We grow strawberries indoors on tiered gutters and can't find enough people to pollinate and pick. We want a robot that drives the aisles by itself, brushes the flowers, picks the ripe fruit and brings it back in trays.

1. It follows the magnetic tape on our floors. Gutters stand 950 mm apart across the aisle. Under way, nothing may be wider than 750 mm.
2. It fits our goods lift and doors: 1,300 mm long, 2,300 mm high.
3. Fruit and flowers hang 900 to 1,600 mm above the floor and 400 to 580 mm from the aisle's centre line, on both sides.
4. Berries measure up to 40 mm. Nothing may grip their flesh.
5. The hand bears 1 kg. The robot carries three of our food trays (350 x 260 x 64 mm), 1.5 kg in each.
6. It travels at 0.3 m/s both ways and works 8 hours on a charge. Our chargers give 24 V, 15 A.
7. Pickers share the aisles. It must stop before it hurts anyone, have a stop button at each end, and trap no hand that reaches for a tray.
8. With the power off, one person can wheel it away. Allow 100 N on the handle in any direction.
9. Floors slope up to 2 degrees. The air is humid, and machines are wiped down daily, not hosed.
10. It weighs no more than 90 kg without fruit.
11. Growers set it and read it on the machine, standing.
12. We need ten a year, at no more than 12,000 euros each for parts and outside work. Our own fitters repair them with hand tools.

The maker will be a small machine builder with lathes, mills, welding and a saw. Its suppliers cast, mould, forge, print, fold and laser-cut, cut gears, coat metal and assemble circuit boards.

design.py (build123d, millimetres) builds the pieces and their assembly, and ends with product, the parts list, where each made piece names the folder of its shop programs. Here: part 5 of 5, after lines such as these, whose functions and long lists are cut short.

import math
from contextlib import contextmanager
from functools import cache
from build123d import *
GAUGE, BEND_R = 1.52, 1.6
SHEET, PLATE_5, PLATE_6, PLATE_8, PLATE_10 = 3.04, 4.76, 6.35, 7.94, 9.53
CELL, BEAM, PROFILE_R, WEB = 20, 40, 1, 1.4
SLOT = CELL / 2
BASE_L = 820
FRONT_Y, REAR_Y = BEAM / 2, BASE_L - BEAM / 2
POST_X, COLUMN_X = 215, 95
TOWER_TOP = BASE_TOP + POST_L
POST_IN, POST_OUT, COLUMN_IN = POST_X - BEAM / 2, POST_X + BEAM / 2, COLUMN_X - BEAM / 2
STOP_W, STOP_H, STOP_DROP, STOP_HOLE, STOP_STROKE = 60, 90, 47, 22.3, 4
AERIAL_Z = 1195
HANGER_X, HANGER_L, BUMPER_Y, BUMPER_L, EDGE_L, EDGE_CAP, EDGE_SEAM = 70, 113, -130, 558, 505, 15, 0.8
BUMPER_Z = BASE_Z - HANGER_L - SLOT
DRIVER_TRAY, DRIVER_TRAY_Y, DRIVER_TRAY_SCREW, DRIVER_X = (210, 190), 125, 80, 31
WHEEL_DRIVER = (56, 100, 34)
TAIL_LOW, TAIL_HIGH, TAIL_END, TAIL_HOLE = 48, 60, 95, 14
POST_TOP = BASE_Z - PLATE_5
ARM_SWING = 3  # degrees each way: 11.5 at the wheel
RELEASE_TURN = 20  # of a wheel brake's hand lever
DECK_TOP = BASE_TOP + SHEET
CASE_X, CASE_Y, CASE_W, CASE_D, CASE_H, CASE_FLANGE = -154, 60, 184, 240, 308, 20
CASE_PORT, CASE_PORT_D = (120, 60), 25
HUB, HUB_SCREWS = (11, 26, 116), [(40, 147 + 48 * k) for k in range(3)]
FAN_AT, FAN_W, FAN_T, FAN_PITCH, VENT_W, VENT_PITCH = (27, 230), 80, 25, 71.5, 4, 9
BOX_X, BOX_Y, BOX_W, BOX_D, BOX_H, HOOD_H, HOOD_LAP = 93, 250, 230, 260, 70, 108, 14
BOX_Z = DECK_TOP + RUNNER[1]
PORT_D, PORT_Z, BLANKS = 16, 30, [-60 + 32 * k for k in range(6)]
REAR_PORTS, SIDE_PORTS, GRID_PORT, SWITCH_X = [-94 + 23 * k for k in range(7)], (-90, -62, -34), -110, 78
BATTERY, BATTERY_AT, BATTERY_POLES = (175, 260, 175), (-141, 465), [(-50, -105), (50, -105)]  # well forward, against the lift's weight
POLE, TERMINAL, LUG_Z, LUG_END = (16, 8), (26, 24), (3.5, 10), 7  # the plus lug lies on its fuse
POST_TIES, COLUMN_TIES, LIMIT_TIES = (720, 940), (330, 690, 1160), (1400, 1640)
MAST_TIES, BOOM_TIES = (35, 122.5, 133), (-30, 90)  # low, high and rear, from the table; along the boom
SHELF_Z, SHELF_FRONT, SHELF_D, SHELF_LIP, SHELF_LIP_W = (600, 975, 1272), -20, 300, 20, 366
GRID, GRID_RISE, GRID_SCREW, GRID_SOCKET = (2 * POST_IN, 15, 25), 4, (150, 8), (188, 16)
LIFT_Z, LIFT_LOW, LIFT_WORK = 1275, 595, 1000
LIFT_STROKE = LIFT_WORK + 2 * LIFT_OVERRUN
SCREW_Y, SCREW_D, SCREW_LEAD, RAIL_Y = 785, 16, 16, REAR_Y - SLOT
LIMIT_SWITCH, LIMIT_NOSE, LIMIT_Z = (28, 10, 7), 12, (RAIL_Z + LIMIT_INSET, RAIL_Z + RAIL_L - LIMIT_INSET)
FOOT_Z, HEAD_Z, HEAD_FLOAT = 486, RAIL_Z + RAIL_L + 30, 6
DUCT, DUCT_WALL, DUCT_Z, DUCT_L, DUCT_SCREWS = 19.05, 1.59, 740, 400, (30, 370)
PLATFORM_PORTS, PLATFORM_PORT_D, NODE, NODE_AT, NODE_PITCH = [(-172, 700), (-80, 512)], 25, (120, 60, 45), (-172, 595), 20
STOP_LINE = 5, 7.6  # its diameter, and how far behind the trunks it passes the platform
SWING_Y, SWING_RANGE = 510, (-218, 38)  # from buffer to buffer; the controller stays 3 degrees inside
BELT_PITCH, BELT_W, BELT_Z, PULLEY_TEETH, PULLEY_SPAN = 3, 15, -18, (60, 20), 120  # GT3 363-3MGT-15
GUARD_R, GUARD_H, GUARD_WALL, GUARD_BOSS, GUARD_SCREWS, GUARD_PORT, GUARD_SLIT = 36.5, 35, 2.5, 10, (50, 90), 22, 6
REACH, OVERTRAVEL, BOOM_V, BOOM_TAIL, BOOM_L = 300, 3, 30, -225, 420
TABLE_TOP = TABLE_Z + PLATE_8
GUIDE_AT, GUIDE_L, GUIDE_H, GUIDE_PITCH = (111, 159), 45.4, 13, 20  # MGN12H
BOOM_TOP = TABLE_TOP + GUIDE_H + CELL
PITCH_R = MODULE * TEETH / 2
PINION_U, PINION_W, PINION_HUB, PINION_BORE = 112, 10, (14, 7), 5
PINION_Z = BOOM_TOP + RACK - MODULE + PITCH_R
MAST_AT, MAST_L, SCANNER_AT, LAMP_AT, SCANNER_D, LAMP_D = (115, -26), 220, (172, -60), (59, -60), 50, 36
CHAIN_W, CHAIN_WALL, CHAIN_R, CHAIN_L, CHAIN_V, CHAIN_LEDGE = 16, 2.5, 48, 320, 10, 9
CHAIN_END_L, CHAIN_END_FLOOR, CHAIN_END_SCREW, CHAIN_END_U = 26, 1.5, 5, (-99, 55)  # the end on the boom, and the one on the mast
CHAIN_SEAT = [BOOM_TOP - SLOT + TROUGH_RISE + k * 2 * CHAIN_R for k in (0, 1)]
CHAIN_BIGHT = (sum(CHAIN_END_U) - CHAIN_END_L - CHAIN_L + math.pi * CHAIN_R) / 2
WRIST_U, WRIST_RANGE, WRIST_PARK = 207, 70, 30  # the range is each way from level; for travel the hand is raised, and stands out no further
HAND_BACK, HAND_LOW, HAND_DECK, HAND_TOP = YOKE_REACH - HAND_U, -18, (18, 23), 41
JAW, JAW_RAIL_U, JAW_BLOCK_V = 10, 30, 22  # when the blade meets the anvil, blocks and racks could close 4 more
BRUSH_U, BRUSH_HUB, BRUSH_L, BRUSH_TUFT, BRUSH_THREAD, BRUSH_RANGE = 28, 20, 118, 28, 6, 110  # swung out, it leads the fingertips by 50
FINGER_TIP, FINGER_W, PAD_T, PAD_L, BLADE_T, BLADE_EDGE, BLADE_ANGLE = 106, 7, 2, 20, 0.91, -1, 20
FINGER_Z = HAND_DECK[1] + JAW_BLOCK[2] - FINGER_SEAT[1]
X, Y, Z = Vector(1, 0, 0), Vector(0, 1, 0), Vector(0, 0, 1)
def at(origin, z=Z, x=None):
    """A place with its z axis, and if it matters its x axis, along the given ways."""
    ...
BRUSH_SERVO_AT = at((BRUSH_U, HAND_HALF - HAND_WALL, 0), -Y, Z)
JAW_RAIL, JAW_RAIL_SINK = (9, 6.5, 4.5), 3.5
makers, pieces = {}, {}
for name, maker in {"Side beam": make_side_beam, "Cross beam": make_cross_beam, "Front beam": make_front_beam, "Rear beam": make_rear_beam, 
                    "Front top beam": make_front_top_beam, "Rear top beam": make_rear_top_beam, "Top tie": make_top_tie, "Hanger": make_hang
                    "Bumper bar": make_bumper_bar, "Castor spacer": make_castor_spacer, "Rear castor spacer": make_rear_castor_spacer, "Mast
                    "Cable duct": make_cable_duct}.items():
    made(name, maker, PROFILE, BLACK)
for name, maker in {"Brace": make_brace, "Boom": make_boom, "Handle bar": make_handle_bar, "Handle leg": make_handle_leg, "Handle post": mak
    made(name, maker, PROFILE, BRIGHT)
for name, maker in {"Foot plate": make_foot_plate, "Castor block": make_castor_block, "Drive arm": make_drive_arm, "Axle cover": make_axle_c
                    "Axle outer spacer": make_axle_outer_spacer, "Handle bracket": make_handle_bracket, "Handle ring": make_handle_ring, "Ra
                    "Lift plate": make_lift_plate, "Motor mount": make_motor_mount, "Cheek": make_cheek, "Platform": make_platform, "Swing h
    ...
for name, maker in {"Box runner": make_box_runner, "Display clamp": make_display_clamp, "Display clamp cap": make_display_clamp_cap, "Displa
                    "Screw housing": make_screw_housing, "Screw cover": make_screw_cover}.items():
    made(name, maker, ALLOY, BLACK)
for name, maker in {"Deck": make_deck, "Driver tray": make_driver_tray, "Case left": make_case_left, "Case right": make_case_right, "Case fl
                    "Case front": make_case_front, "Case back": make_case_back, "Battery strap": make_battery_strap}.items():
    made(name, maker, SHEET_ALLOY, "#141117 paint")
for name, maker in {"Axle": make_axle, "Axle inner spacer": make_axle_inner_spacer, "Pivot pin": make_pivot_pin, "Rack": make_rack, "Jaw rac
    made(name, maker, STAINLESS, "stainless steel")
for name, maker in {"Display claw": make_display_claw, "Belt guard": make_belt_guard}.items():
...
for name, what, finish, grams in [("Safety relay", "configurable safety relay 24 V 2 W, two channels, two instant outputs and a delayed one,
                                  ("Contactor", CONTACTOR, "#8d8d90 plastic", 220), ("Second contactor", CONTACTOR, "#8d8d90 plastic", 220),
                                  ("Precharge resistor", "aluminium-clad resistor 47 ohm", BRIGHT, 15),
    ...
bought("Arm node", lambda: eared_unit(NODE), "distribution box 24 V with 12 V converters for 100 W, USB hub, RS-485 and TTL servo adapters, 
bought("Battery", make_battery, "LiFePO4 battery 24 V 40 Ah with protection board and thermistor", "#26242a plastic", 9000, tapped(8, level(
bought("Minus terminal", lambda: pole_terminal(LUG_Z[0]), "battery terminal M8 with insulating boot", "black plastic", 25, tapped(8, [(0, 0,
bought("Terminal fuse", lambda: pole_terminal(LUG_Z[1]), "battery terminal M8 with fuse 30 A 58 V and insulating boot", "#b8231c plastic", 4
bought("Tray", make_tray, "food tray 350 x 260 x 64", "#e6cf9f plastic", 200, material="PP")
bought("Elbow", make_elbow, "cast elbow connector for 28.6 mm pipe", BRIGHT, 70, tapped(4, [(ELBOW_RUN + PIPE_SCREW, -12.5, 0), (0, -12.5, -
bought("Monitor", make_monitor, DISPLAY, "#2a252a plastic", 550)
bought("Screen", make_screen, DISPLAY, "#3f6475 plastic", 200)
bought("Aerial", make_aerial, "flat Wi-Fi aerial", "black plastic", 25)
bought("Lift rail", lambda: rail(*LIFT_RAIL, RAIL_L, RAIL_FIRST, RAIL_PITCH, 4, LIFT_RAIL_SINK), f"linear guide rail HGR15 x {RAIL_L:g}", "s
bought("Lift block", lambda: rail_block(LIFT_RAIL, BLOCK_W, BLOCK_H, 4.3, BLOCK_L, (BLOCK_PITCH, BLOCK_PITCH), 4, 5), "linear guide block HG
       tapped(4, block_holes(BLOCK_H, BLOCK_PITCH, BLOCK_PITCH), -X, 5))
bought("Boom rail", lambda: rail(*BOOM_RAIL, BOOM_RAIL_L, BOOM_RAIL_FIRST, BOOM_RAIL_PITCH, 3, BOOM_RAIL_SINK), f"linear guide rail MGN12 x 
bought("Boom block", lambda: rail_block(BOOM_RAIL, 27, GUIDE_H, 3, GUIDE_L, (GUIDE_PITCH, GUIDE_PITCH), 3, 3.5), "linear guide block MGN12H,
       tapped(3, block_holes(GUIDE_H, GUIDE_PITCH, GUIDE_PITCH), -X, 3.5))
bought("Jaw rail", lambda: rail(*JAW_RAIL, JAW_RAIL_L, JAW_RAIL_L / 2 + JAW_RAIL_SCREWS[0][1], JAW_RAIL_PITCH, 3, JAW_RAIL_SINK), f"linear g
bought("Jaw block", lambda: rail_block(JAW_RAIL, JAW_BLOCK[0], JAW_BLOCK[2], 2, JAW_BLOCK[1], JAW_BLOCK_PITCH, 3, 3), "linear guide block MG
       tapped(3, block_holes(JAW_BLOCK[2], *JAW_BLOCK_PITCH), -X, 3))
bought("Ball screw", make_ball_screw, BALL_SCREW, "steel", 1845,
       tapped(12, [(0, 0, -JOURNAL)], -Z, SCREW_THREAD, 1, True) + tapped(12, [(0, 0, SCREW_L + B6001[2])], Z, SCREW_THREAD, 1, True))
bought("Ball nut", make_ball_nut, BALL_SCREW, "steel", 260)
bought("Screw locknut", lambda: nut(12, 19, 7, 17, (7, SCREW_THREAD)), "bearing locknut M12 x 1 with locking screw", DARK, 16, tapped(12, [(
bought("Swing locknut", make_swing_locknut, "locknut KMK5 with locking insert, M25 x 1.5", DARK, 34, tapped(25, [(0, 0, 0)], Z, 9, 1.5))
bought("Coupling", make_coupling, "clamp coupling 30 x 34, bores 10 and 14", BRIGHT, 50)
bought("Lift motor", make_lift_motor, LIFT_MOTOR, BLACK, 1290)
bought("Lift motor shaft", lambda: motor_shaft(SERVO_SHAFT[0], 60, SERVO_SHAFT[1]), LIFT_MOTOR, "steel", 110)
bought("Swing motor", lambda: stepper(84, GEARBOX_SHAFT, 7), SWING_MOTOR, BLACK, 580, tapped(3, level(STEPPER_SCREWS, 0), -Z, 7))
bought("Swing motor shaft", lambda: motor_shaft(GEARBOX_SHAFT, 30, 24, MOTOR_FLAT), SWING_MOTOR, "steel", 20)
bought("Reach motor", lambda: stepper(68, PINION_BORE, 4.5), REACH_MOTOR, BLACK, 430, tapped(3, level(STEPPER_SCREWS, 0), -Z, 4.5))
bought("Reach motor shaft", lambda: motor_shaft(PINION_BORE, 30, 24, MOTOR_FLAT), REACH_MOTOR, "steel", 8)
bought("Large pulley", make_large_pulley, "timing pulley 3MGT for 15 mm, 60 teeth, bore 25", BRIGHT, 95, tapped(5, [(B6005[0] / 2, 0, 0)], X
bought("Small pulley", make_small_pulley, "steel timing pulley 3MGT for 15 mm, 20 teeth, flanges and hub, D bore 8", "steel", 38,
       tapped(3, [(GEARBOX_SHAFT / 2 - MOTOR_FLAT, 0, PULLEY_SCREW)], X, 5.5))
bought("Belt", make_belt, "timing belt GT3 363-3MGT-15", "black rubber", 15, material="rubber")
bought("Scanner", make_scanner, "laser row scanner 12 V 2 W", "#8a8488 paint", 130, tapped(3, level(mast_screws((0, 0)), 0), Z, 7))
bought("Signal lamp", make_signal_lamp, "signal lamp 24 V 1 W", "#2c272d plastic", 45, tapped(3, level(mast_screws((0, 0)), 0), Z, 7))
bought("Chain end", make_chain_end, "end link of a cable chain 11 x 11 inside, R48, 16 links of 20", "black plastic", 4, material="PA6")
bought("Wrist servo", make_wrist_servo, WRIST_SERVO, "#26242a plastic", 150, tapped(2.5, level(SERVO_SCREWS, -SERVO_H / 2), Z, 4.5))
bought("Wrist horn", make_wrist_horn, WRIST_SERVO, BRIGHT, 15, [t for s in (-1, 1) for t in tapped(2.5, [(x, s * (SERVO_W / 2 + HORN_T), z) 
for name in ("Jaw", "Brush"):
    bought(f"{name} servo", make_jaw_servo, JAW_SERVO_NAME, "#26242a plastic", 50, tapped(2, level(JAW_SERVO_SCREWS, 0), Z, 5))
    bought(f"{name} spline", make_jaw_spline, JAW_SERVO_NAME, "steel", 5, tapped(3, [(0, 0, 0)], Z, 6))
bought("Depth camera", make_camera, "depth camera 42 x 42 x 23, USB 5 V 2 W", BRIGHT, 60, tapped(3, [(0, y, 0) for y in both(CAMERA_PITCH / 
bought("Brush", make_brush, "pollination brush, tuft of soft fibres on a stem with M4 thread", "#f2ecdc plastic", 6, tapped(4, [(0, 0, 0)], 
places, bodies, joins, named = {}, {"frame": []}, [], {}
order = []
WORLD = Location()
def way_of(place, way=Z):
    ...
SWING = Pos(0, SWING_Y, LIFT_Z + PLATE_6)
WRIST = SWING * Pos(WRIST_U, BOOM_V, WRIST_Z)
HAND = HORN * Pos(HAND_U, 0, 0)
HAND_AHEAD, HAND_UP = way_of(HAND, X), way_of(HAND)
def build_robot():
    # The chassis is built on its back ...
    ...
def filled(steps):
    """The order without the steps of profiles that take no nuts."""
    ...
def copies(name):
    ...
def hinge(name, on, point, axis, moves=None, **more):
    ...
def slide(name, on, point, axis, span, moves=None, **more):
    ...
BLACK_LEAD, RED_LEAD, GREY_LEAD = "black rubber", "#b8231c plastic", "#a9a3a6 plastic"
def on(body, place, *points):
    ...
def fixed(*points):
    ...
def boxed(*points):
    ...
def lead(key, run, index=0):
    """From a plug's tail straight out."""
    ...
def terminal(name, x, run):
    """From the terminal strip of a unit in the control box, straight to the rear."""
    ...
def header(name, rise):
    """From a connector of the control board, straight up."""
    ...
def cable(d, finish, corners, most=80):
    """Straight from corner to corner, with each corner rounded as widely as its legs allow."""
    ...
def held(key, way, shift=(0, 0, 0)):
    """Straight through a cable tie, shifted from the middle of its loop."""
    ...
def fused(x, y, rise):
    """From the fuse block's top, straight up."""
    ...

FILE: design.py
def supply_cables():
    power, encoder, *_, minus, plus = REAR_PORTS
    wall, pole, switch_top = BOX_D / 2, DECK_TOP + BATTERY[2] + POLE[1], PORT_Z + 9.5

    def to_pole(k, port, y):
        x, z = BATTERY_AT[0] + BATTERY_POLES[k][0], pole + LUG_Z[k]
        return fixed((BOX_X + port, y, BOX_Z + PORT_Z), (BOX_X + port - 30, y, 330), (-30, y, z), (x, y, z), (x, BATTERY_AT[1] + BATTERY_POLES[k][1] + LUG_END, z))

    return [
        cable(7, RED_LEAD, boxed((SWITCH_X - 9.5, 100, PORT_Z), (plus, 100, PORT_Z), (plus, wall - 6, PORT_Z), (plus, wall + 6, PORT_Z)) + to_pole(1, plus, 420), 30),
        cable(7, BLACK_LEAD, boxed(*[(x, y, PORT_Z + 0.5) for x, y in ((31, 63), (31, 82), (minus, 112), (minus, 124), (minus, wall + 6))]) + to_pole(0, minus, 432), 30),
        cable(6, RED_LEAD, boxed((SWITCH_X, 97, switch_top), (SWITCH_X, 97, 62)) + fused(SWITCH_X, 57, 62)[::-1]),
        cable(6, RED_LEAD, boxed((SWITCH_X, 108, switch_top), (SWITCH_X, 108, 100), (55, -50, 100), (55, -50, GAUGE + 70))),
        cable(6, RED_LEAD, boxed((55, -72, GAUGE + 70), (55, -72, 95), (93, -72, 95), (93, -72, GAUGE + 70))),
        cable(6, RED_LEAD, terminal("Contactor", -7, 40) + fused(86, 40, GAUGE + 66)[::-1]),
        cable(3, BLACK_LEAD, terminal("Contactor", -12, 25) + boxed((70, 14, 80), (8, 30, 80), (8, 30, GAUGE + 16))),
        cable(7, BLACK_LEAD, boxed((BOX_W / 2 - 38, 3, PORT_Z), (55, 3, PORT_Z), (55, 3, 74)) + fused(63, 47, 74)[::-1]),
        cable(4, RED_LEAD, boxed((SWITCH_X + 9.5, 100, PORT_Z), (109, 100, PORT_Z), (109, 50, 20), (96, 50, 20))),
        cable(3, BLACK_LEAD, boxed((BOX_W / 2 - 38, -5, PORT_Z), (60, -5, PORT_Z), (48, -15, PORT_Z), (33.5, -15, PORT_Z))),
        cable(4, BLACK_LEAD, fused(26, 42, 50) + boxed((-10, 42, 50), (-10, 42, GAUGE + 25))),
        cable(3, BLACK_LEAD, fused(36, 28, 55) + boxed((22, 10, 55), (22, -8, 55))),
        cable(4, BLACK_LEAD, fused(26, 30, 70) + header("supply", 70)[::-1]),
        cable(7, BLACK_LEAD, fused(46, 38, 135) + boxed((-85, 20, 135), (-85, 20, GAUGE + 100))),
        cable(4, BLACK_LEAD, header("drives", 70) + boxed((-80, -1, 70))),
        cable(4, BLACK_LEAD, header("coil", 85) + boxed((10.5, -29, 85))),
        cable(4, BLACK_LEAD, header("relay", 60) + boxed((-20, -75, 75), (10.5, -75, 75))),
        cable(4, BLACK_LEAD, boxed((22, -88, 50), (22, -108, 50), (55, -108, 50), (55, -85, 50))),
        cable(4, BLACK_LEAD, boxed((22, -88, 35), (22, -108, 35), (93, -108, 35), (93, -85, 35))),
        cable(10, BLACK_LEAD, boxed((power, 89, PORT_Z), (power, wall + 40, PORT_Z)) + fixed((66, 500, 245), (66, 550, 233)) + held("lift tie", Y, (-3, 0, 0))
              + fixed((66, 620, 233)) + lead("lift motor", 40)[::-1]),
        cable(6, BLACK_LEAD, boxed((encoder, 89, PORT_Z), (encoder, wall + 40, PORT_Z)) + fixed((74, 500, 245), (74, 550, 233)) + held("lift tie", Y, (5, 0, 0))
              + fixed((74, 640, 233)) + lead("lift motor", 35, 1)[::-1]),
    ]


def base_cables():
    front, rear, stops, wall = *SIDE_PORTS, -BOX_W / 2
    (signals, column), notch = REAR_PORTS[3:5], BUMPER_Z + SLOT + GAUGE + WHEEL_DRIVER[2] - 4
    driver = lambda x, run: fixed(*[(x, DRIVER_TRAY_Y + WHEEL_DRIVER[1] / 2 - 12 + y, notch) for y in (0, run)])
    down_to = lambda s, y: boxed((wall - 2, y, PORT_Z - 2), (wall - 22, y, PORT_Z - 2)) + fixed((-44, 196 + 6 * s, 170), (s * 24, 205, 137)) + driver(s * 24, 42)[::-1]
    out_back = lambda x, z: boxed((x, 100, PORT_Z + z + 12), (x, 118, PORT_Z + z), (x, 160, PORT_Z + z))
    edge = lambda end: on("frame", end * Pos(0, BUMPER_Y, BUMPER_Z), (EDGE_L / 2 - 6, -34, -1), (268, -34, -1), (268, -26, 23), (238, -10, 13), (87, -10, 13), (87, 100, 30))
    stop_back = lambda name, x, run: on("frame", named[name][2], (x, 0, -38), (x, 0, -38 - run))
    limit = lambda z: fixed(*[(x, REAR_Y - (BEAM + LIMIT_SWITCH[2]) / 2, z) for x in (119, COLUMN_X - SLOT - LIMIT_NOSE + LIMIT_SWITCH[0])])

    def up_column(x, y, ties):
        """Along the deck and up the right column; x and y shift a cable within its bundle."""
        seat = named["right column tie 0"][1] + Vector(x, y, 0)
        low = named["deck stop tie"][1].Z - y
        return (out_back(column + x, -y) + fixed((151 + x, 520, low)) + held("deck stop tie", Y, (x, 0, -y)) + fixed((151 + x, 735, low), (seat.X + 2, seat.Y, low), (seat.X, seat.Y, 280))
                + [p for k in range(ties) for p in held(f"right column tie {k}", Z, (x, y, 0))])

    def through_duct(x, y):
        return fixed(*[(126 + x, RAIL_Y + 2 + y, z) for z in (DUCT_Z - 10, DUCT_Z + DUCT_L - 3)]) + held("right column tie 2", Z, (x, y, 0))

    def wheel_stop(s):
        """From the relay's instant output to one wheel driver, with a loop that lets the driver tray slide out."""
        y, z = stops + 2.5 * s, PORT_Z - 2.5
        return (boxed((10.5, stops + 16 + 2.5 * s, 52), (-86, stops + 16 + 2.5 * s, 52), (-98, y, z), (wall - 2, y, z), (wall - 16, y, z))
                + fixed((-38, 212 + 2.5 * s, 205), (-38, 212 + 2.5 * s, 160 + 8 * s), (s * 125, 215, 165), (s * 140, 150, 160), (s * 95, 130, 120), (s * 85, 215, notch + 10)) + driver(s * 42, 48)[::-1])

    def from_grid(x):
        """Down the right post and into the control box; x is the cable's place in the pair."""
        lane = named["grid tie 0"][1]
        return (held("grid tie 1", -Z, (x, 0, 0)) + held("grid tie 0", -Z, (x, 0, 0)) + fixed((lane.X + x, lane.Y, 270), (250 + x, 75, 255), (250 + x, BOX_Y + GRID_PORT + x, BOX_Z + PORT_Z))
                + boxed((100, GRID_PORT + x, PORT_Z), (75, GRID_PORT - 4 + x, 22), (22 + x, GRID_PORT - 4 + x, 22), (22 + x, -88, 22)))

    # Each motor has a lead for its phases and brake and one for its encoder; their S bends follow the arm
    motors = [cable(d, BLACK_LEAD, lead(f"{side} driver", 30, 1 - k) + lead(f"{side} motor", 30, k)[::-1]) for side in ("left", "right") for k, d in enumerate((7, 5))]
    return motors + [
        cable(6, BLACK_LEAD, boxed((30, 23, 22), (30, 2, 22), (-52, 2, PORT_Z - 2), (-52, rear - 2.5, PORT_Z - 2)) + down_to(-1, rear - 2.5)),
        cable(3.5, BLACK_LEAD, boxed((-88, -1, PORT_Z - 2), (-88, rear + 3.2, PORT_Z - 2)) + down_to(1, rear + 3.2)),
        cable(5, BLACK_LEAD, driver(-16, 30) + driver(16, 30)[::-1]),
        cable(4, BLACK_LEAD, boxed((10.5, -50, 45), (-60, -50, 45), (-95, rear, PORT_Z + 3), (wall - 30, rear, PORT_Z + 3)) + fixed((-50, 175, 190), (-125, 110, 105), (-120, 60, 165), (-50, 100, 160)) + stop_back("front stop", -4, 45)[::-1], 22),
        cable(3, BLACK_LEAD, edge(WORLD) + fixed((100, 45, 120), (110, 80, 165), (45, 100, 160)) + stop_back("front stop", 4, 45)[::-1]),
        cable(4, BLACK_LEAD, header("front tape", PORT_Z + 10) + boxed((-95, front, PORT_Z - 3), (wall - 2, front, PORT_Z - 3), (wall - 16, front, PORT_Z - 3)) + fixed((-38, 158, 190), (-25, 70, 117), (30, 15, 125), (30, 5, 70)) + lead("front tape", 36)[::-1]),
        cable(5, BLACK_LEAD, terminal("Safety relay", 4, 30) + boxed((5, 70, 65)) + up_column(0, 1.9, 2) + through_duct(0, 1.9) + fixed((121, 796.9, 1185), (150, 755, 1205)) + stop_back("rear stop", 4, 27)[::-1]),
        cable(4, BLACK_LEAD, stop_back("rear stop", -4, 20) + stop_back("reset", 0, 20)[::-1]),
        cable(3, BLACK_LEAD, boxed((-67.5, 60, 92), (-10, 60, 92)) + up_column(-1.7, -2.2, 1) + limit(LIMIT_Z[0]), 15),
        cable(3, BLACK_LEAD, boxed((-67.5, 54, 92), (-4, 54, 92)) + up_column(1.7, -2.2, 2) + through_duct(1.7, -2.2) + fixed((122.7, 792.8, 1190)) + held("limit tie 0", Z) + held("limit tie 1", Z)
              + fixed((118.5, 797.5, LIMIT_TIES[1] + 20)) + limit(LIMIT_Z[1]), 15),
        cable(4, BLACK_LEAD, header("rear tape", 65) + boxed((-42, 60, 65)) + out_back(signals - 3, 0) + fixed((80, 440, 230), (75, 460, 190), (30, 520, 150), (-30, 700, 110)) + lead("rear tape", 50)[::-1]),
        cable(3, BLACK_LEAD, terminal("Safety relay", -4, 30) + boxed((-15, 70, 58)) + out_back(signals + 3, 0) + fixed((88, 440, 230), (83, 462, 190), (30, 535, 160), (-87, 720, 110)) + edge(at((0, BASE_L, 0), Z, -X))[::-1]),
        # Stop lines to the lift driver and both wheel drivers
        cable(4, BLACK_LEAD, boxed((10.5, -16, 72), (-15, -16, 72), (-15, 10, 82), (-67.5, 10, 82))),
        *[cable(4, BLACK_LEAD, wheel_stop(s)) for s in (-1, 1)],
        # Aisle scanner and light grid, to the relay
        cable(5, BLACK_LEAD, terminal("Safety relay", 0, 20) + boxed((14, 60, 82), (signals + 0.6, 85, 56)) + out_back(signals + 0.6, 3.2) + fixed((86, 440, 240), (92, 470, 190), (40, 535, 150), (0, 720, 120))
              + lead("aisle scanner", 50)[::-1]),
        cable(3.5, BLACK_LEAD, lead("grid receiver", 30) + fixed((GRID_SOCKET[0], 165, 632), (208.6, 110, 632), (208.6, 45.5, 600)) + from_grid(-1.9)),
        cable(3.5, BLACK_LEAD, lead("grid sender", 30) + fixed(named["top tie"][1] + Y * 60) + held("top tie", -Y) + fixed(named["top tie"][1] - Y * 60, (212.5, 43.5, TOWER_TOP - CELL))
              + held("grid tie 3", -Z) + held("grid tie 2", -Z) + from_grid(1.9)),
    ]


def computer_cables():
    front, wall, top = SIDE_PORTS[0], -BOX_W / 2, DECK_TOP + CASE_H
    port = lambda y, z, run: on("frame", Pos(CASE_X + CASE_W / 2, CASE_Y + CASE_PORT[0], DECK_TOP + CASE_PORT[1]), (-20, y, z), (2, y, z), (run, y, z))
    over = lambda y, lift: fixed((-40, y, 400), (-46, y - 30, top + lift + 4), (-78, y - 36, top + lift + 4), (-150, y - 45, top + lift + 8))
    up_post = lambda x: held("post tie 0", Z, (x, 0, 0)) + held("post tie 1", Z, (x, 0, 0))
    post, hub = -POST_X, CASE_X - CASE_W / 2 - HUB[0] / 2
    return [
        cable(5, BLACK_LEAD, lead("computer", 25, 0) + port(-7, -2, 8) + boxed((wall - 8, front - 1, PORT_Z + 3), (-80, front - 1, PORT_Z + 3), (-35, -40, 60), (-30, 15, 60), (-30, 15, GAUGE + 25))),
        cable(3.5, BLACK_LEAD, lead("computer", 25, 1) + port(-3, -7, 10) + boxed((wall - 8, front + 3.5, PORT_Z), (-100, front + 3.5, PORT_Z)) + header("computer", PORT_Z + 3)[::-1]),
        cable(5, BLACK_LEAD, lead("computer", 25, 2) + port(-5, 4.5, 20) + over(160, 4) + fixed((post - 8, 50, top + 8), (post - 26, 46, 610), (post - 6, 45.5, 690)) + up_post(-1.5)
              + fixed((post - 6, 45.5, 960), (post - 14, 58, 1025), (-275, 10, 1030), (-292, -45, 940)) + lead("display", 58)[::-1]),
        cable(3.5, BLACK_LEAD, lead("display", 26, 1) + fixed((-226, -75, 818), (-239, -12, 818), (-239, 15, 795), (-238, 15, 690), (-247, 15, 605), (-244, 25, 557), (hub, CASE_Y + 32, 520),
                                                              (hub, CASE_Y + 32, DECK_TOP + HUB_SCREWS[1][1] + HUB[2] / 2))),
        cable(3, BLACK_LEAD, lead("computer", 25, 3) + port(0, 7.5, 14) + over(180, 12) + fixed((post - 2, 45.5, top + 8)) + up_post(2.5)
              + fixed((post - 2, 45.5, 1060), (-POST_OUT - 4, 44, 1090), (-POST_OUT - 4, 30, 1115), (-POST_OUT - 4, 30, AERIAL_Z - 48))),
        cable(3.5, BLACK_LEAD, lead("computer", 25, 4) + port(4.5, 6.5, 17) + over(200, 3) + fixed((hub + 22, CASE_Y + 60, top + 8), (hub - 4, CASE_Y + 52, top + 9), (hub, CASE_Y + 40, top - 25), (hub, CASE_Y + 40, DECK_TOP + HUB_SCREWS[1][1] + HUB[2] / 2))),
        cable(3, BLACK_LEAD, lead("computer", 20, 5) + fixed((-140, 285, 330), (-140, 285, DECK_TOP + FAN_AT[1] - FAN_W / 2))),
    ]

def arm_cables():
    trunk, (port_x, port_y), (down_x, down_y) = REAR_PORTS[2], *PLATFORM_PORTS
    moving = lambda *points: on("platform", Pos(0, 0, LIFT_Z), *points)
    table, boom, wrist, hand = (lambda *points, b=body, p=place: on(b, p, *points) for body, place in (("table", SWING), ("boom", SWING), ("boom", WRIST), ("hand", HAND)))
    to_node = lambda s: moving(*[(port_x + 5 * s, port_y, z) for z in (-90, PLATE_6 + 2, PLATE_6 + 30)]) + lead("node", 9, (s + 1) // 2)[::-1]
    crest = named["left column tie 2"][1].Z + 35

    def up_duct(s, x, y):
        lane = named["trunk tie"][1].X + 4.6 * s
        return (fixed((lane, 490, 232)) + held("trunk tie", Y, (4.6 * s, 0, -2)) + fixed((lane, 690 + 4 * s, 228), (x + 3 * s, 725 + 5 * s, 228), (x + 2 * s, y, 250 + 4 * s), (x, y, COLUMN_TIES[0] - 5))
                + fixed((x, y, crest - 31), (x, y, crest)))

    # The trunks' fixed strands hang in loops, 40 behind the platform's edge
    runs = [
        cable(9, GREY_LEAD, fused(50, 55, 110) + boxed((trunk, 80, 110), (trunk, 80, PORT_Z), (trunk, 150, PORT_Z)) + fixed((30, 445, 232)) + up_duct(1, -124, RAIL_Y - 3.4)
              + fixed((-194, 786, crest), (-146, 785, 1095), (-166, 785, 960)) + moving((-222, 775, -410), (-262, 705, -320), (-215, port_y, -170)) + to_node(-1)),
        cable(9, GREY_LEAD, lead("computer", 25, 6) + on("frame", Pos(CASE_X + CASE_W / 2, CASE_Y + CASE_PORT[0], DECK_TOP + CASE_PORT[1]), (-15, 3.5, -1.5), (29, 3.5, -1.5)) + fixed((-34, 380, 281)) + up_duct(-1, -129.6, RAIL_Y + 3.4)
              + fixed((-215, 820, crest), (-222, 810, 1020), (-165, 797, 1020), (-150, 797, 1235), (-215, 835, 1235), (-158, 810, 1100), (-176, 798, 975))
              + moving((-224, 787, -390), (-250, 715, -310), (-203, port_y, -170)) + to_node(1)),
        # The arm's stop line, from the relay's instant output, lies on the trunks
        cable(STOP_LINE[0], GREY_LEAD, boxed((10.5, -40, 58), (-15, -40, 58), (-30, -48, 72), (-70, -50, 62), (-98, SIDE_PORTS[2], PORT_Z + 2.8), (-BOX_W / 2 - 24, SIDE_PORTS[2], PORT_Z + 2.8))
              + fixed((-46, 270, 268), (-44, 385, 265), (-12, 450, 268), (named["trunk tie"][1].X, 490, 242)) + held("trunk tie", Y, (0, 0, 5.6))
              + fixed((named["trunk tie"][1].X, 690, 237), (-150, 722, 238), (-150, 808, 238), (-122.2, 803, 272), (-122.2, 794, COLUMN_TIES[0] - 20), (-122.2, 794, crest - 31), (-122.2, 794, crest + 12),
                      (-204, 776, crest + 12), (-156, 774, 1095), (-176, 774, 990))
              + moving((-222, 762, -375), (-240, 715, -300), (-195, port_y + 12, -170), *[(port_x, port_y + STOP_LINE[1], z) for z in (-90, PLATE_6 + 2, PLATE_6 + 30)]) + lead("node", 64, 9)[::-1]),
        cable(5, BLACK_LEAD, lead("node", 20, 2) + lead("swing motor", 20)[::-1]),
    ]

    def through_shaft(k, angle, rise):
        """From the node's socket k, down through the platform and up the hollow shaft; angle: the cable's place in the bundle."""
        x, y = (f(math.radians(angle)) * 6 for f in (math.cos, math.sin))
        over = PLATE_6 + 30 + 5 * (5 - k)
        return (lead("node", 35 - y, 3 + k) + moving((down_x + x, down_y + y, over), (down_x + x, down_y + y, PLATE_6 + 1), (down_x + x, down_y + y, -72))
                + on("platform", SWING, (x, y, -72 - PLATE_6), (x, y, -PLATE_6 - GUARD_H - 1)) + table((x, y, TABLE_TOP), (x, y, rise)))

    low, high, mast_top = *(named[f"{key} mast tie"][1].Z - SWING.position.Z for key in ("low", "high")), TABLE_TOP + MAST_L + SHEET
    tie_v, turn_u = named["low mast tie"][1].Y - SWING_Y, MAST_AT[0] + 23

    def round_mast(k, angle, v, z):
        return (through_shaft(k, angle, low + z) + table((60, tie_v + v, low + z)) + held("low mast tie", X, (0, v, z)) + table((turn_u - z, tie_v + v, low + z), (turn_u - z, tie_v + v, high - z))
                + held("high mast tie", -X, (0, v, -z)))

    def chain(v=0, z=0, past=0):
        """From the mast's end link round the bight to the boom's; v and z are a lead's place in the chain."""
        (lower, upper), back = (seat + CHAIN_W / 2 for seat in CHAIN_SEAT), CHAIN_BIGHT - CHAIN_R + z
        on_boom, on_mast = (u - CHAIN_END_L / 2 + past for u in CHAIN_END_U)
        return table((on_mast, CHAIN_V + v, upper - z), (back, CHAIN_V + v, upper - z), (back, CHAIN_V + v, lower + z)) + boom((on_boom, CHAIN_V + v, lower + z))

    def along_boom(k, angle, v, z):
        seat = named["boom tie 0"][1] - SWING.position + Vector(0, v, z)
        return (round_mast(k, angle, v, z) + table((MAST_AT[0] - 13, tie_v + v, high - z)) + chain(v, z, CHAIN_END_L + 9) + boom((BOOM_TIES[0] - 20, seat.Y, seat.Z))
                + held("boom tie 0", X, (0, v, z)) + held("boom tie 1", X, (0, v, z)) + boom((106, seat.Y, seat.Z)))

    def up_mast(k, angle, v, unit_at):
        seat = named["rear mast tie"][1] - SWING.position
        return through_shaft(k, angle, 124 - 2 * v) + table((seat.X, seat.Y + v, 135)) + held("rear mast tie", Z, (0, v, 0)) + table((seat.X, seat.Y + v, 245), (*unit_at, mast_top - 25), (*unit_at, mast_top))

    return runs + [
        cable(CHAIN_W, "black plastic", chain()),  # the cable chain's links are drawn as one round strand, with the hand's three leads inside
        cable(5, GREY_LEAD, round_mast(0, 30, 2.4, -2.4) + table((85, tie_v + 2.4, high + 2.4), (85, 60, high + 2.4)) + lead("reach motor", 60)[::-1]),
        cable(4, GREY_LEAD, along_boom(1, -30, -2.1, -2.1) + lead("wrist servo", 18)[::-1]),
        cable(4.5, GREY_LEAD, along_boom(2, 90, 2, 2) + boom((122, 12, 166)) + wrist((-45, -33, 25), (0, -85, 25)) + hand((0, -100, 72)) + lead("camera", 20)[::-1]),
        cable(4, GREY_LEAD, along_boom(3, 150, -2.1, 2.1) + boom((135, 2, 146)) + wrist((-40, -38, -10), (0, -81, -11)) + lead("jaw servo", 38)[::-1]),
        cable(3, GREY_LEAD, up_mast(4, -90, 2, LAMP_AT)),
        cable(4, GREY_LEAD, up_mast(5, -150, -1.5, SCANNER_AT)),
        cable(3, BLACK_LEAD, lead("jaw servo", 0, 1)[:1] + lead("brush servo", 16)[::-1]),
    ]


if __name__ == "__main__":
    build_robot()
    assembly = Compound(children=[
        *copies("Side beam"),  # Side beam
        *copies("Front beam"),  # Front beam
        *copies("Cross beam"),  # Cross beam
        *copies("Rear beam"),  # Rear beam
        *copies("Joint washer"),  # Joint washer
        *copies("Black button screw M5x16"),  # Black button screw M5x16
        *copies("End cap 40"),  # End cap 40
        *copies("Eye bolt"),  # Eye bolt
        *copies("Slot nut M5"),  # Slot nut M5
        *copies("Hanger"),  # Hanger
        *copies("Hanger gusset"),  # Hanger gusset
        *copies("Cap screw M5x10"),  # Cap screw M5x10
        *copies("Bumper arm"),  # Bumper arm
        *copies("Black cap screw M5x30"),  # Black cap screw M5x30
        *copies("Arm gusset"),  # Arm gusset
        *copies("Black cap screw M5x10"),  # Black cap screw M5x10
        *copies("Bumper bar"),  # Bumper bar
        *copies("Bumper edge"),  # Bumper edge
        *copies("Tape sensor"),  # Tape sensor
        *copies("Small plug"),  # Small plug
        *copies("End cap 20"),  # End cap 20
        *copies("Cap screw M5x20"),  # Cap screw M5x20
        *copies("Driver tray"),  # Driver tray
        *copies("Clinch nut M4"),  # Clinch nut M4
        *copies("Wheel driver"),  # Wheel driver
        *copies("Driver lamp"),  # Driver lamp
        *copies("Button screw M4x6"),  # Button screw M4x6
        *copies("Large plug B"),  # Large plug B
        *copies("Large plug"),  # Large plug
        *copies("Button screw M5x6"),  # Button screw M5x6
        *copies("Scanner plate"),  # Scanner plate
        *copies("Aisle scanner"),  # Aisle scanner
        *copies("Clevis"),  # Clevis
        *copies("Cap screw M5x12"),  # Cap screw M5x12
        *copies("Drive arm"),  # Drive arm
        *copies("Pivot bush"),  # Pivot bush
        *copies("Bearing 6002 outer"),  # Bearing 6002 outer
        *copies("Bearing 6002 inner"),  # Bearing 6002 inner
        *copies("Axle outer spacer"),  # Axle outer spacer
        *copies("Axle inner spacer"),  # Axle inner spacer
        *copies("Axle"),  # Axle
        *copies("Key"),  # Key
        *copies("Gearmotor"),  # Gearmotor
        *copies("Gearmotor output"),  # Gearmotor output
        *copies("Wheel motor"),  # Wheel motor
        *copies("Wheel brake"),  # Wheel brake
        *copies("Brake lever"),  # Brake lever
        *copies("Axle cover"),  # Axle cover
        *copies("Cap screw M5x40"),  # Cap screw M5x40
        *copies("Drive wheel"),  # Drive wheel
        *copies("Axle washer"),  # Axle washer
        *copies("Cap screw M6x20"),  # Cap screw M6x20
        *copies("Drive spring"),  # Drive spring
        *copies("Spring post"),  # Spring post
        *copies("Spring seat"),  # Spring seat
        *copies("Flat screw M4x12"),  # Flat screw M4x12
        *copies("Droop washer"),  # Droop washer
        *copies("Pivot pin"),  # Pivot pin
        *copies("E clip"),  # E clip
        *copies("Rear castor spacer"),  # Rear castor spacer
        *copies("Rear castor block"),  # Rear castor block
        *copies("Cap screw M5x35"),  # Cap screw M5x35
        *copies("Castor plate"),  # Castor plate
        *copies("Castor fork"),  # Castor fork
        *copies("Castor wheel"),  # Castor wheel
        *copies("Black cap screw M8x16"),  # Black cap screw M8x16
        *copies("Upright"),  # Upright
        *copies("Foot plate"),  # Foot plate
        *copies("Button screw M5x8"),  # Button screw M5x8
        *copies("Post gusset"),  # Post gusset
        *copies("Brace"),  # Brace
        *copies("Castor spacer"),  # Castor spacer
        *copies("Castor block"),  # Castor block
        *copies("Lift rail"),  # Lift rail
        *copies("Cap screw M4x14"),  # Cap screw M4x14
        *copies("Slot nut M4"),  # Slot nut M4
        *copies("Lift block"),  # Lift block
        *copies("Rail stop"),  # Rail stop
        *copies("Cap screw M5x30"),  # Cap screw M5x30
        *copies("Buffer"),  # Buffer
        *copies("Cheek"),  # Cheek
        *copies("Cable duct"),  # Cable duct
        *copies("Cable tie 19"),  # Cable tie 19
        *copies("Black button screw M4x6"),  # Black button screw M4x6
        *copies("Cable tie 9"),  # Cable tie 9
        *copies("Limit switch"),  # Limit switch
        *copies("Cap screw M4x12"),  # Cap screw M4x12
        *copies("Cable tie 4"),  # Cable tie 4
        *copies("Deck"),  # Deck
        *copies("Clinch nut M5"),  # Clinch nut M5
        *copies("Case front"),  # Case front
        *copies("Case floor"),  # Case floor
        *copies("Case left"),  # Case left
        *copies("Computer"),  # Computer
        *copies("Small plug B"),  # Small plug B
        *copies("Small plug C"),  # Small plug C
        *copies("Small plug D"),  # Small plug D
        *copies("Small plug E"),  # Small plug E
        *copies("Small plug F"),  # Small plug F
        *copies("USB plug"),  # USB plug
        *copies("Aerial plug"),  # Aerial plug
        *copies("Black cap screw M4x8"),  # Black cap screw M4x8
        *copies("USB hub"),  # USB hub
        *copies("Black button screw M4x20"),  # Black button screw M4x20
        *copies("Case right"),  # Case right
        *copies("Grommet 25"),  # Grommet 25
        *copies("Case back"),  # Case back
        *copies("Fan"),  # Fan
        *copies("Button screw M4x35"),  # Button screw M4x35
        *copies("Lock nut M4"),  # Lock nut M4
        *copies("Button screw M4x8"),  # Button screw M4x8
        *copies("Box base"),  # Box base
        *copies("Standoff"),  # Standoff
        *copies("Box runner"),  # Box runner
        *copies("Button screw M5x12"),  # Button screw M5x12
        *copies("Blanking plug"),  # Blanking plug
        *copies("Grommet 16"),  # Grommet 16
        *copies("Isolator"),  # Isolator
        *copies("Isolator knob"),  # Isolator knob
        *copies("Ring nut"),  # Ring nut
        *copies("Control board"),  # Control board
        *copies("Button screw M3x6"),  # Button screw M3x6
        *copies("Safety relay"),  # Safety relay
        *copies("Contactor"),  # Contactor
        *copies("Second contactor"),  # Second contactor
        *copies("Lift driver"),  # Lift driver
        *copies("Converter"),  # Converter
        *copies("Precharge resistor"),  # Precharge resistor
        *copies("Fuse block"),  # Fuse block
        *copies("Charging socket"),  # Charging socket
        *copies("Box hood"),  # Box hood
        *copies("Hood strip"),  # Hood strip
        *copies("Black button screw M4x8"),  # Black button screw M4x8
        *copies("Cable tie 17"),  # Cable tie 17
        *copies("Battery"),  # Battery
        *copies("Battery strap"),  # Battery strap
        *copies("Battery foam"),  # Battery foam
        *copies("Minus terminal"),  # Minus terminal
        *copies("Terminal fuse"),  # Terminal fuse
        *copies("Stop plate"),  # Stop plate
        *copies("Stop switch"),  # Stop switch
        *copies("Stop button"),  # Stop button
        *copies("Black button screw M5x8"),  # Black button screw M5x8
        *copies("Reset plate"),  # Reset plate
        *copies("Reset switch"),  # Reset switch
        *copies("Reset knob"),  # Reset knob
        *copies("Screw housing"),  # Screw housing
        *copies("Bearing 7001 outer"),  # Bearing 7001 outer
        *copies("Bearing 7001 inner"),  # Bearing 7001 inner
        *copies("Screw cover"),  # Screw cover
        *copies("Black cap screw M4x14"),  # Black cap screw M4x14
        *copies("Lift plate"),  # Lift plate
        *copies("Dowel"),  # Dowel
        *copies("Cap screw M5x16"),  # Cap screw M5x16
        *copies("Platform"),  # Platform
        *copies("Platform side"),  # Platform side
        *copies("Trunk grommet"),  # Trunk grommet
        *copies("Platform grommet"),  # Platform grommet
        *copies("Arm node"),  # Arm node
        *copies("Swing housing"),  # Swing housing
        *copies("Bearing 6005 outer"),  # Bearing 6005 outer
        *copies("Bearing 6005 inner"),  # Bearing 6005 inner
        *copies("Swing outer spacer"),  # Swing outer spacer
        *copies("Swing inner spacer"),  # Swing inner spacer
        *copies("Cap screw M5x14"),  # Cap screw M5x14
        *copies("Swing shaft"),  # Swing shaft
        *copies("Large pulley"),  # Large pulley
        *copies("Set screw M5x12"),  # Set screw M5x12
        *copies("Swing locknut"),  # Swing locknut
        *copies("Swing motor"),  # Swing motor
        *copies("Swing motor shaft"),  # Swing motor shaft
        *copies("Small pulley"),  # Small pulley
        *copies("Set screw M3x5"),  # Set screw M3x5
        *copies("Washer M3"),  # Washer M3
        *copies("Cap screw M3x12"),  # Cap screw M3x12
        *copies("Belt"),  # Belt
        *copies("Belt guard"),  # Belt guard
        *copies("Cap screw M4x40"),  # Cap screw M4x40
        *copies("Swing buffer"),  # Swing buffer
        *copies("Ball screw"),  # Ball screw
        *copies("Ball nut"),  # Ball nut
        *copies("Cap screw M4x16"),  # Cap screw M4x16
        *copies("Bearing 6001 outer"),  # Bearing 6001 outer
        *copies("Bearing 6001 inner"),  # Bearing 6001 inner
        *copies("Wave spring"),  # Wave spring
        *copies("Screw locknut"),  # Screw locknut
        *copies("Coupling"),  # Coupling
        *copies("Motor mount"),  # Motor mount
        *copies("Lift motor"),  # Lift motor
        *copies("Lift motor shaft"),  # Lift motor shaft
        *copies("Power plug"),  # Power plug
        *copies("Table"),  # Table
        *copies("Swing stop pin"),  # Swing stop pin
        *copies("Boom"),  # Boom
        *copies("Boom rail"),  # Boom rail
        *copies("Cap screw M3x8"),  # Cap screw M3x8
        *copies("Slot nut M3"),  # Slot nut M3
        *copies("Boom block"),  # Boom block
        *copies("Boom stop"),  # Boom stop
        *copies("Cable tie 10"),  # Cable tie 10
        *copies("Chain trough"),  # Chain trough
        *copies("Clinch nut M3"),  # Clinch nut M3
        *copies("Chain end"),  # Chain end
        *copies("Rack"),  # Rack
        *copies("Button screw M4x14"),  # Button screw M4x14
        *copies("Wrist seat"),  # Wrist seat
        *copies("Flat screw M4x10"),  # Flat screw M4x10
        *copies("Wrist servo"),  # Wrist servo
        *copies("Wrist horn"),  # Wrist horn
        *copies("Wrist plug"),  # Wrist plug
        *copies("Cap screw M2.5x8"),  # Cap screw M2.5x8
        *copies("Hand body"),  # Hand body
        *copies("Insert"),  # Insert
        *copies("Brush servo"),  # Brush servo
        *copies("Brush spline"),  # Brush spline
        *copies("Jaw servo"),  # Jaw servo
        *copies("Jaw spline"),  # Jaw spline
        *copies("Cap screw M2x6"),  # Cap screw M2x6
        *copies("Servo plug"),  # Servo plug
        *copies("Hand floor"),  # Hand floor
        *copies("Tapping screw 2.9x9.5"),  # Tapping screw 2.9x9.5
        *copies("Jaw pinion"),  # Jaw pinion
        *copies("Cap screw M3x14"),  # Cap screw M3x14
        *copies("Jaw rail"),  # Jaw rail
        *copies("Jaw block"),  # Jaw block
        *copies("Finger"),  # Finger
        *copies("Jaw rack"),  # Jaw rack
        *copies("Button screw M3x12"),  # Button screw M3x12
        *copies("Finger pad"),  # Finger pad
        *copies("Blade spacer"),  # Blade spacer
        *copies("Blade"),  # Blade
        *copies("Button screw M2.5x8"),  # Button screw M2.5x8
        *copies("Button screw M3x8"),  # Button screw M3x8
        *copies("Anvil finger"),  # Anvil finger
        *copies("Anvil"),  # Anvil
        *copies("Hand hood"),  # Hand hood
        *copies("Depth camera"),  # Depth camera
        *copies("Cap screw M3x6"),  # Cap screw M3x6
        *copies("Yoke"),  # Yoke
        *copies("Brush hub"),  # Brush hub
        *copies("Brush"),  # Brush
        *copies("Cap screw M2.5x4"),  # Cap screw M2.5x4
        *copies("Reach motor plate"),  # Reach motor plate
        *copies("Reach motor"),  # Reach motor
        *copies("Reach motor shaft"),  # Reach motor shaft
        *copies("Reach pinion"),  # Reach pinion
        *copies("Mast"),  # Mast
        *copies("Cable tie 12"),  # Cable tie 12
        *copies("Cable tie 7"),  # Cable tie 7
        *copies("Chain bracket"),  # Chain bracket
        *copies("Mast plate"),  # Mast plate
        *copies("Scanner"),  # Scanner
        *copies("Signal lamp"),  # Signal lamp
        *copies("Front top beam"),  # Front top beam
        *copies("Rear top beam"),  # Rear top beam
        *copies("Top tie"),  # Top tie
        *copies("Grid sender"),  # Grid sender
        *copies("Cap screw M4x30"),  # Cap screw M4x30
        *copies("Shelf"),  # Shelf
        *copies("Grid receiver"),  # Grid receiver
        *copies("Black cap screw M5x6"),  # Black cap screw M5x6
        *copies("Tray"),  # Tray
        *copies("Aerial"),  # Aerial
        *copies("Cable tie 8"),  # Cable tie 8
        *copies("Handle bracket"),  # Handle bracket
        *copies("Handle ring"),  # Handle ring
        *copies("Handle post"),  # Handle post
        *copies("Pipe cap"),  # Pipe cap
        *copies("Set screw M5x5"),  # Set screw M5x5
        *copies("Handle bar"),  # Handle bar
        *copies("Elbow"),  # Elbow
        *copies("Handle leg"),  # Handle leg
        *copies("Button screw M4x10"),  # Button screw M4x10
        *copies("Display clamp"),  # Display clamp
        *copies("Display strap"),  # Display strap
        *copies("Cushion"),  # Cushion
        *copies("Monitor"),  # Monitor
        *copies("Screen"),  # Screen
        *copies("Display claw"),  # Display claw
        *copies("Display clamp cap"),  # Display clamp cap
        *copies("Black cap screw M5x25"),  # Black cap screw M5x25
    ])

    SIDES = ("left", "right")
    LIFT_RANGE = (LIFT_LOW - LIFT_Z, LIFT_LOW + LIFT_STROKE - LIFT_Z)
    PER_MM = 360 / (math.tau * PITCH_R)
    product = {
        "name": "Strawberry pollinating and harvesting robot",
        "yearly": 10,
        "pieces": pieces,
        "bodies": bodies,
        # Screws on wheels, axles, castors, pulleys, pinions, rails and the hand are set with medium threadlocker, which is no join here
        "joins": joins,
        # Each dowelled pair is aligned on a mandrel, screwed together bare, drilled and reamed through both pieces, and kept as a set
        "tolerances": {"together": [["Platform", "Swing housing"], ["Swing shaft", "Table"], ["Lift plate", "Screw housing"], ["Lift plate", "Motor mount"]]},
        "joints": [
            *[hinge(f"{s} drive arm", "frame", named[s]["pivot"], X, range=[-ARM_SWING, ARM_SWING]) for s in SIDES],
            *[hinge(f"{s} wheel", f"{s} drive arm", named[s]["axle"], X) for s in SIDES],
            *[hinge(f"{s} brake release", f"{s} drive arm", named[s]["rotor"].position, way_of(named[s]["rotor"]), range=[0, RELEASE_TURN], holds_by=named[s]["brake"]) for s in SIDES],
            *[hinge(name, "frame", swivel, Z) for name, swivel, _, _ in named["castors"]],
            *[hinge(f"{name} wheel", name, hub, X) for name, _, hub, _ in named["castors"]],
            *[slide(name, "frame", named[name][2].position, -way_of(named[name][2]), (0, STOP_STROKE), holds_by=named[name][:2]) for name in ("front stop", "rear stop")],
            *[hinge(name, "frame", named[name][2].position, Y, holds_by=named[name][:2]) for name in ("isolator", "reset")],
            # The controller keeps hand and boom clear of posts, shelves and columns; each range is that of the axis alone.
            slide("lift", "frame", (0, SCREW_Y, LIFT_Z), Z, LIFT_RANGE, "platform"),
            hinge("lift screw", "frame", (0, SCREW_Y, FOOT_Z), Z),
            hinge("swing", "platform", SWING.position, Z, "table", range=list(SWING_RANGE)),
            hinge("swing rotor", "platform", SWING.position + Y * PULLEY_SPAN, Z),
            slide("reach", "table", (SWING * Pos(GUIDE_AT[0], BOOM_V, BOOM_TOP - CELL)).position, X, (-OVERTRAVEL, REACH + OVERTRAVEL), "boom"),
            hinge("reach rotor", "table", (SWING * Pos(PINION_U, BOOM_V, PINION_Z)).position, Y),
            hinge("wrist", "boom", WRIST.position, Y, "hand", range=[WRIST_PARK - WRIST_RANGE, WRIST_PARK + WRIST_RANGE]),
            slide("jaw", "hand", (HAND * Pos(JAW_RAIL_U, JAW_BLOCK_V + JAW, HAND_DECK[1] + JAW_RAIL[2])).position, -Y, (0, JAW), "blade finger"),
            hinge("jaw rotor", "hand", HAND.position, HAND_UP),
            slide("anvil finger", "hand", (HAND * Pos(JAW_RAIL_U, -JAW_BLOCK_V - JAW, HAND_DECK[1] + JAW_RAIL[2])).position, Y, (0, JAW)),
            hinge("brush", "hand", (HAND * BRUSH_SERVO_AT).position, Y, range=[0, BRUSH_RANGE]),
        ],
        "stops": [
            *[{"joint": f"{s} drive arm", "at": k * ARM_SWING, "between": [named[s]["lever"], named[s][part]]} for s in SIDES for k, part in ((-1, "post"), (1, "washer"))],
            *[{"joint": f"{s} brake release", "at": end, "between": named[s]["brake"]} for s in SIDES for end in (0, RELEASE_TURN)],
            *[{"joint": name, "at": end, "between": named[name][:2]} for name in ("front stop", "rear stop") for end in (0, STOP_STROKE)],
            *[{"joint": "lift", "at": end, "between": pair} for end, pair in zip(LIFT_RANGE, named["lift stops"])],
            *[{"joint": "swing", "at": end, "between": ["Swing stop pin-1", f"Swing buffer-{k + 1}"]} for k, end in enumerate(SWING_RANGE)],
            {"joint": "reach", "at": -OVERTRAVEL, "between": ["Boom stop-1", "Boom block-2"]},
            {"joint": "reach", "at": REACH + OVERTRAVEL, "between": ["Boom stop-2", "Boom block-1"]},
            {"joint": "jaw", "at": 0, "between": ["Jaw block-1", "Hand body-1"]},
            {"joint": "jaw", "at": JAW, "between": ["Blade-1", "Anvil-1"]},
        ],

        "couples": [
            {"follows": "lift screw", "drive": "lift", "ratio": -360 / SCREW_LEAD, "between": ["Ball screw-1", "Ball nut-1"], "unit": True},
            {"follows": "swing rotor", "drive": "swing", "between": ["Small pulley-1", "Large pulley-1"], "belt": "Belt-1"},
            {"follows": "reach rotor", "drive": "reach", "ratio": -PER_MM, "between": ["Reach pinion-1", "Rack-1"]},
            {"follows": "jaw rotor", "drive": "jaw", "ratio": PER_MM, "between": ["Jaw pinion-1", "Jaw rack-1"]},
            {"follows": "anvil finger", "drive": "jaw rotor", "ratio": 1 / PER_MM, "between": ["Jaw rack-2", "Jaw pinion-1"]},
        ],
        "springs": [{"copy": named[s]["coil"], "from": [f"{s} drive arm", list(named[s]["spring"] + Z * TAIL_HIGH)],
                     "to": ["frame", list(named[s]["spring"] + Z * POST_TOP)]} for s in SIDES],
        "rolls": {"along": [0, 1, 0], "wheels": [[f"{s} wheel", named[s]["tyre"]] for s in SIDES] + [[f"{name} wheel", parts[2]] for name, _, _, parts in named["castors"]]},
        "drives": [
            # 0.16 N m x 50 x 0.82; 0.3 m/s on a 125 mm wheel. That speed is for +y only, where the aisle scanner's field reaches 300 past the safety edge
            # and the cart stops in 57 (90 ms, then 1.5 m/s2). Toward the display the drivers are limited to 0.15 m/s: 11 mm, within the 16 of the safety edge
            *[{"joint": f"{s} wheel", "by": named[s]["motor"], "rated": 6.5, "peak": 10, "speed": 275, "brake": True} for s in SIDES],
            # 0.64 N m x 2 pi x 0.9 / 16 mm
            {"joint": "lift", "by": ["Lift motor-1", "Lift motor shaft-1"], "rated": 225, "peak": 600, "speed": 300, "brake": True},
            # 0.35 N m x 5 x 3 x 0.86
            {"joint": "swing", "by": ["Swing motor-1", "Swing motor shaft-1"], "rated": 4.5, "peak": 5.2, "speed": 90},
            # 0.45 N m x 0.9 / 9 mm
            {"joint": "reach", "by": ["Reach motor-1", "Reach motor shaft-1"], "rated": 40, "peak": 45, "speed": 300},
            {"joint": "wrist", "by": ["Wrist servo-1", "Wrist horn-1"], "rated": 2.1, "peak": 10, "speed": 120},
            # 1 N m x 0.85 / (2 x 9 mm)
            {"joint": "jaw", "by": ["Jaw servo-1", "Jaw spline-1"], "rated": 45, "peak": 130, "speed": 20},
            {"joint": "brush", "by": ["Brush servo-1", "Brush spline-1"], "rated": 1, "peak": 2.9, "speed": 250},
        ],
        "tools": [{"on": "Hand body-1", "at": list((HAND * Pos(FINGER_TIP - PAD_L / 2, 0, FINGER_Z + PLATE_6)).position), "payload_kg": 1},
                  {"on": "Brush-1", "at": list((places["Brush"][0] * Pos(0, 0, BRUSH_L)).position), "payload_kg": 0.05}],
        "carries": [{"on": [f"Tray-{k + 1}"], "newtons": 15} for k in range(len(SHELF_Z))],
        # Battery rail, 24 V (29.2 on charge) 30 A: battery, terminal fuse (30 A), isolator; the minus lead goes to the fuse block's bar.
        #   The charging socket lies on the battery's side of the isolator, behind a fuse of its own (15 A), on a 7 mm lead of 2 x 2.5 mm2.
        # Control rail, from the isolator, live during a stop, three fuses: converter (7.5 A), control board and safety relay with aisle scanner and light grid (2 A), the arm's sensors (2 A).
        # Motor rail, from the isolator through two contactors in series, three fuses: lift driver (20 A), wheel drivers (10 A), arm (10 A).
        #   The one that shuts last is bridged by the precharge resistor.
        # Lift: driver (30 A peak), 10 mm cable for the phases, 6 mm for encoder and brake, 3 mm to each limit switch.
        # Wheels: two drivers (6 A), each with a 7 mm cable for phases and brake and a 5 mm one for the encoder; power comes to the
        #   left driver, the bus to the right one, and a link carries both across.
        # Arm: two grey 9 mm trunks, power (four cores, both rails) and data, hang in loops to the arm node on the platform. From the motor rail
        #   it feeds swing and reach (own drivers, 24 V 2 A each), the wrist servo (12 V 4.4 A on 7 A plugs, RS-485) and, by a cable of their own, the jaw and
        #   brush servos (12 V 2.7 A, TTL; they work in turn). From the control rail it feeds camera (USB), signal lamp and scanner.
        #   All but the swing motor's cable pass the hollow shaft.
        # Control board: 5 V 0.5 A regulator for 9 to 72 V, RS-485 to computer and drivers, inputs for both tape sensors and the relay's
        #   state, outputs for the two contactors' coils.
        # Stop circuit: both stop buttons, both bumper edges, the aisle scanner and the charging socket's break contact, normally closed, into the
        #   safety relay. Its instant outputs feed four two-channel 24 V stop lines, which pass no computer, board or bus: 4 mm to the quick-stop
        #   input of the lift driver and of each wheel driver, and grey 5 mm to the arm node. There the line holds two relays in series in the
        #   supply of wrist, jaw and brush, whose gears stop them, and goes on in the motors' cables to the quick-stop inputs of swing and reach.
        #   All eight axes brake within 20 ms of a line going dead. After 0.5 s the delayed contacts, in the coil lines, drop the motor rail, and
        #   the three brakes close. Only the selector resets the relay, through both mirror contacts. Held the other way, the selector mutes
        #   edges and aisle scanner, and the cart creeps off what it touched.
        # Light grid: while anything reaches over a shelf's rear lip, a person's arm or the robot's own, the relay keeps the lift's stop line dead.
        # Each cable carries both its leads, but for the red ones and the battery's minus lead, which are single cores. Leads in the control
        #   box end in screw terminals, those on the board in keyed plugs, and neither is drawn
        "cables": supply_cables() + base_cables() + computer_cables() + arm_cables(),
        "order": filled(order),
        "show": [
            {"move": {"roll": 300, "lift": -350}, "seconds": 1.4},
            {"move": {"reach": 220, "wrist": WRIST_PARK - 20}, "seconds": 0.8},
            {"move": {"jaw": JAW}, "seconds": 0.5},
            {"move": {"reach": 0, "wrist": WRIST_PARK, "lift": -300}, "seconds": 0.8},
            {"move": {"swing": -90}, "seconds": 1},
            {"move": {"reach": 90, "wrist": WRIST_PARK + 52}, "seconds": 0.6},
            {"move": {"jaw": 0}, "seconds": 0.5},
            {"move": {"reach": 0, "wrist": WRIST_PARK}, "seconds": 0.5},
            {"move": {"swing": -180, "jaw": JAW}, "seconds": 1},
            {"move": {"reach": 160, "brush": 100}, "seconds": 0.6},
            {"move": {"brush": 80}, "seconds": 0.2},
            {"move": {"brush": 100}, "seconds": 0.2},
        ],
        "spec": {"grams": 68000, "volts": 24, "watts": 117, "run_hours": 8},
    }
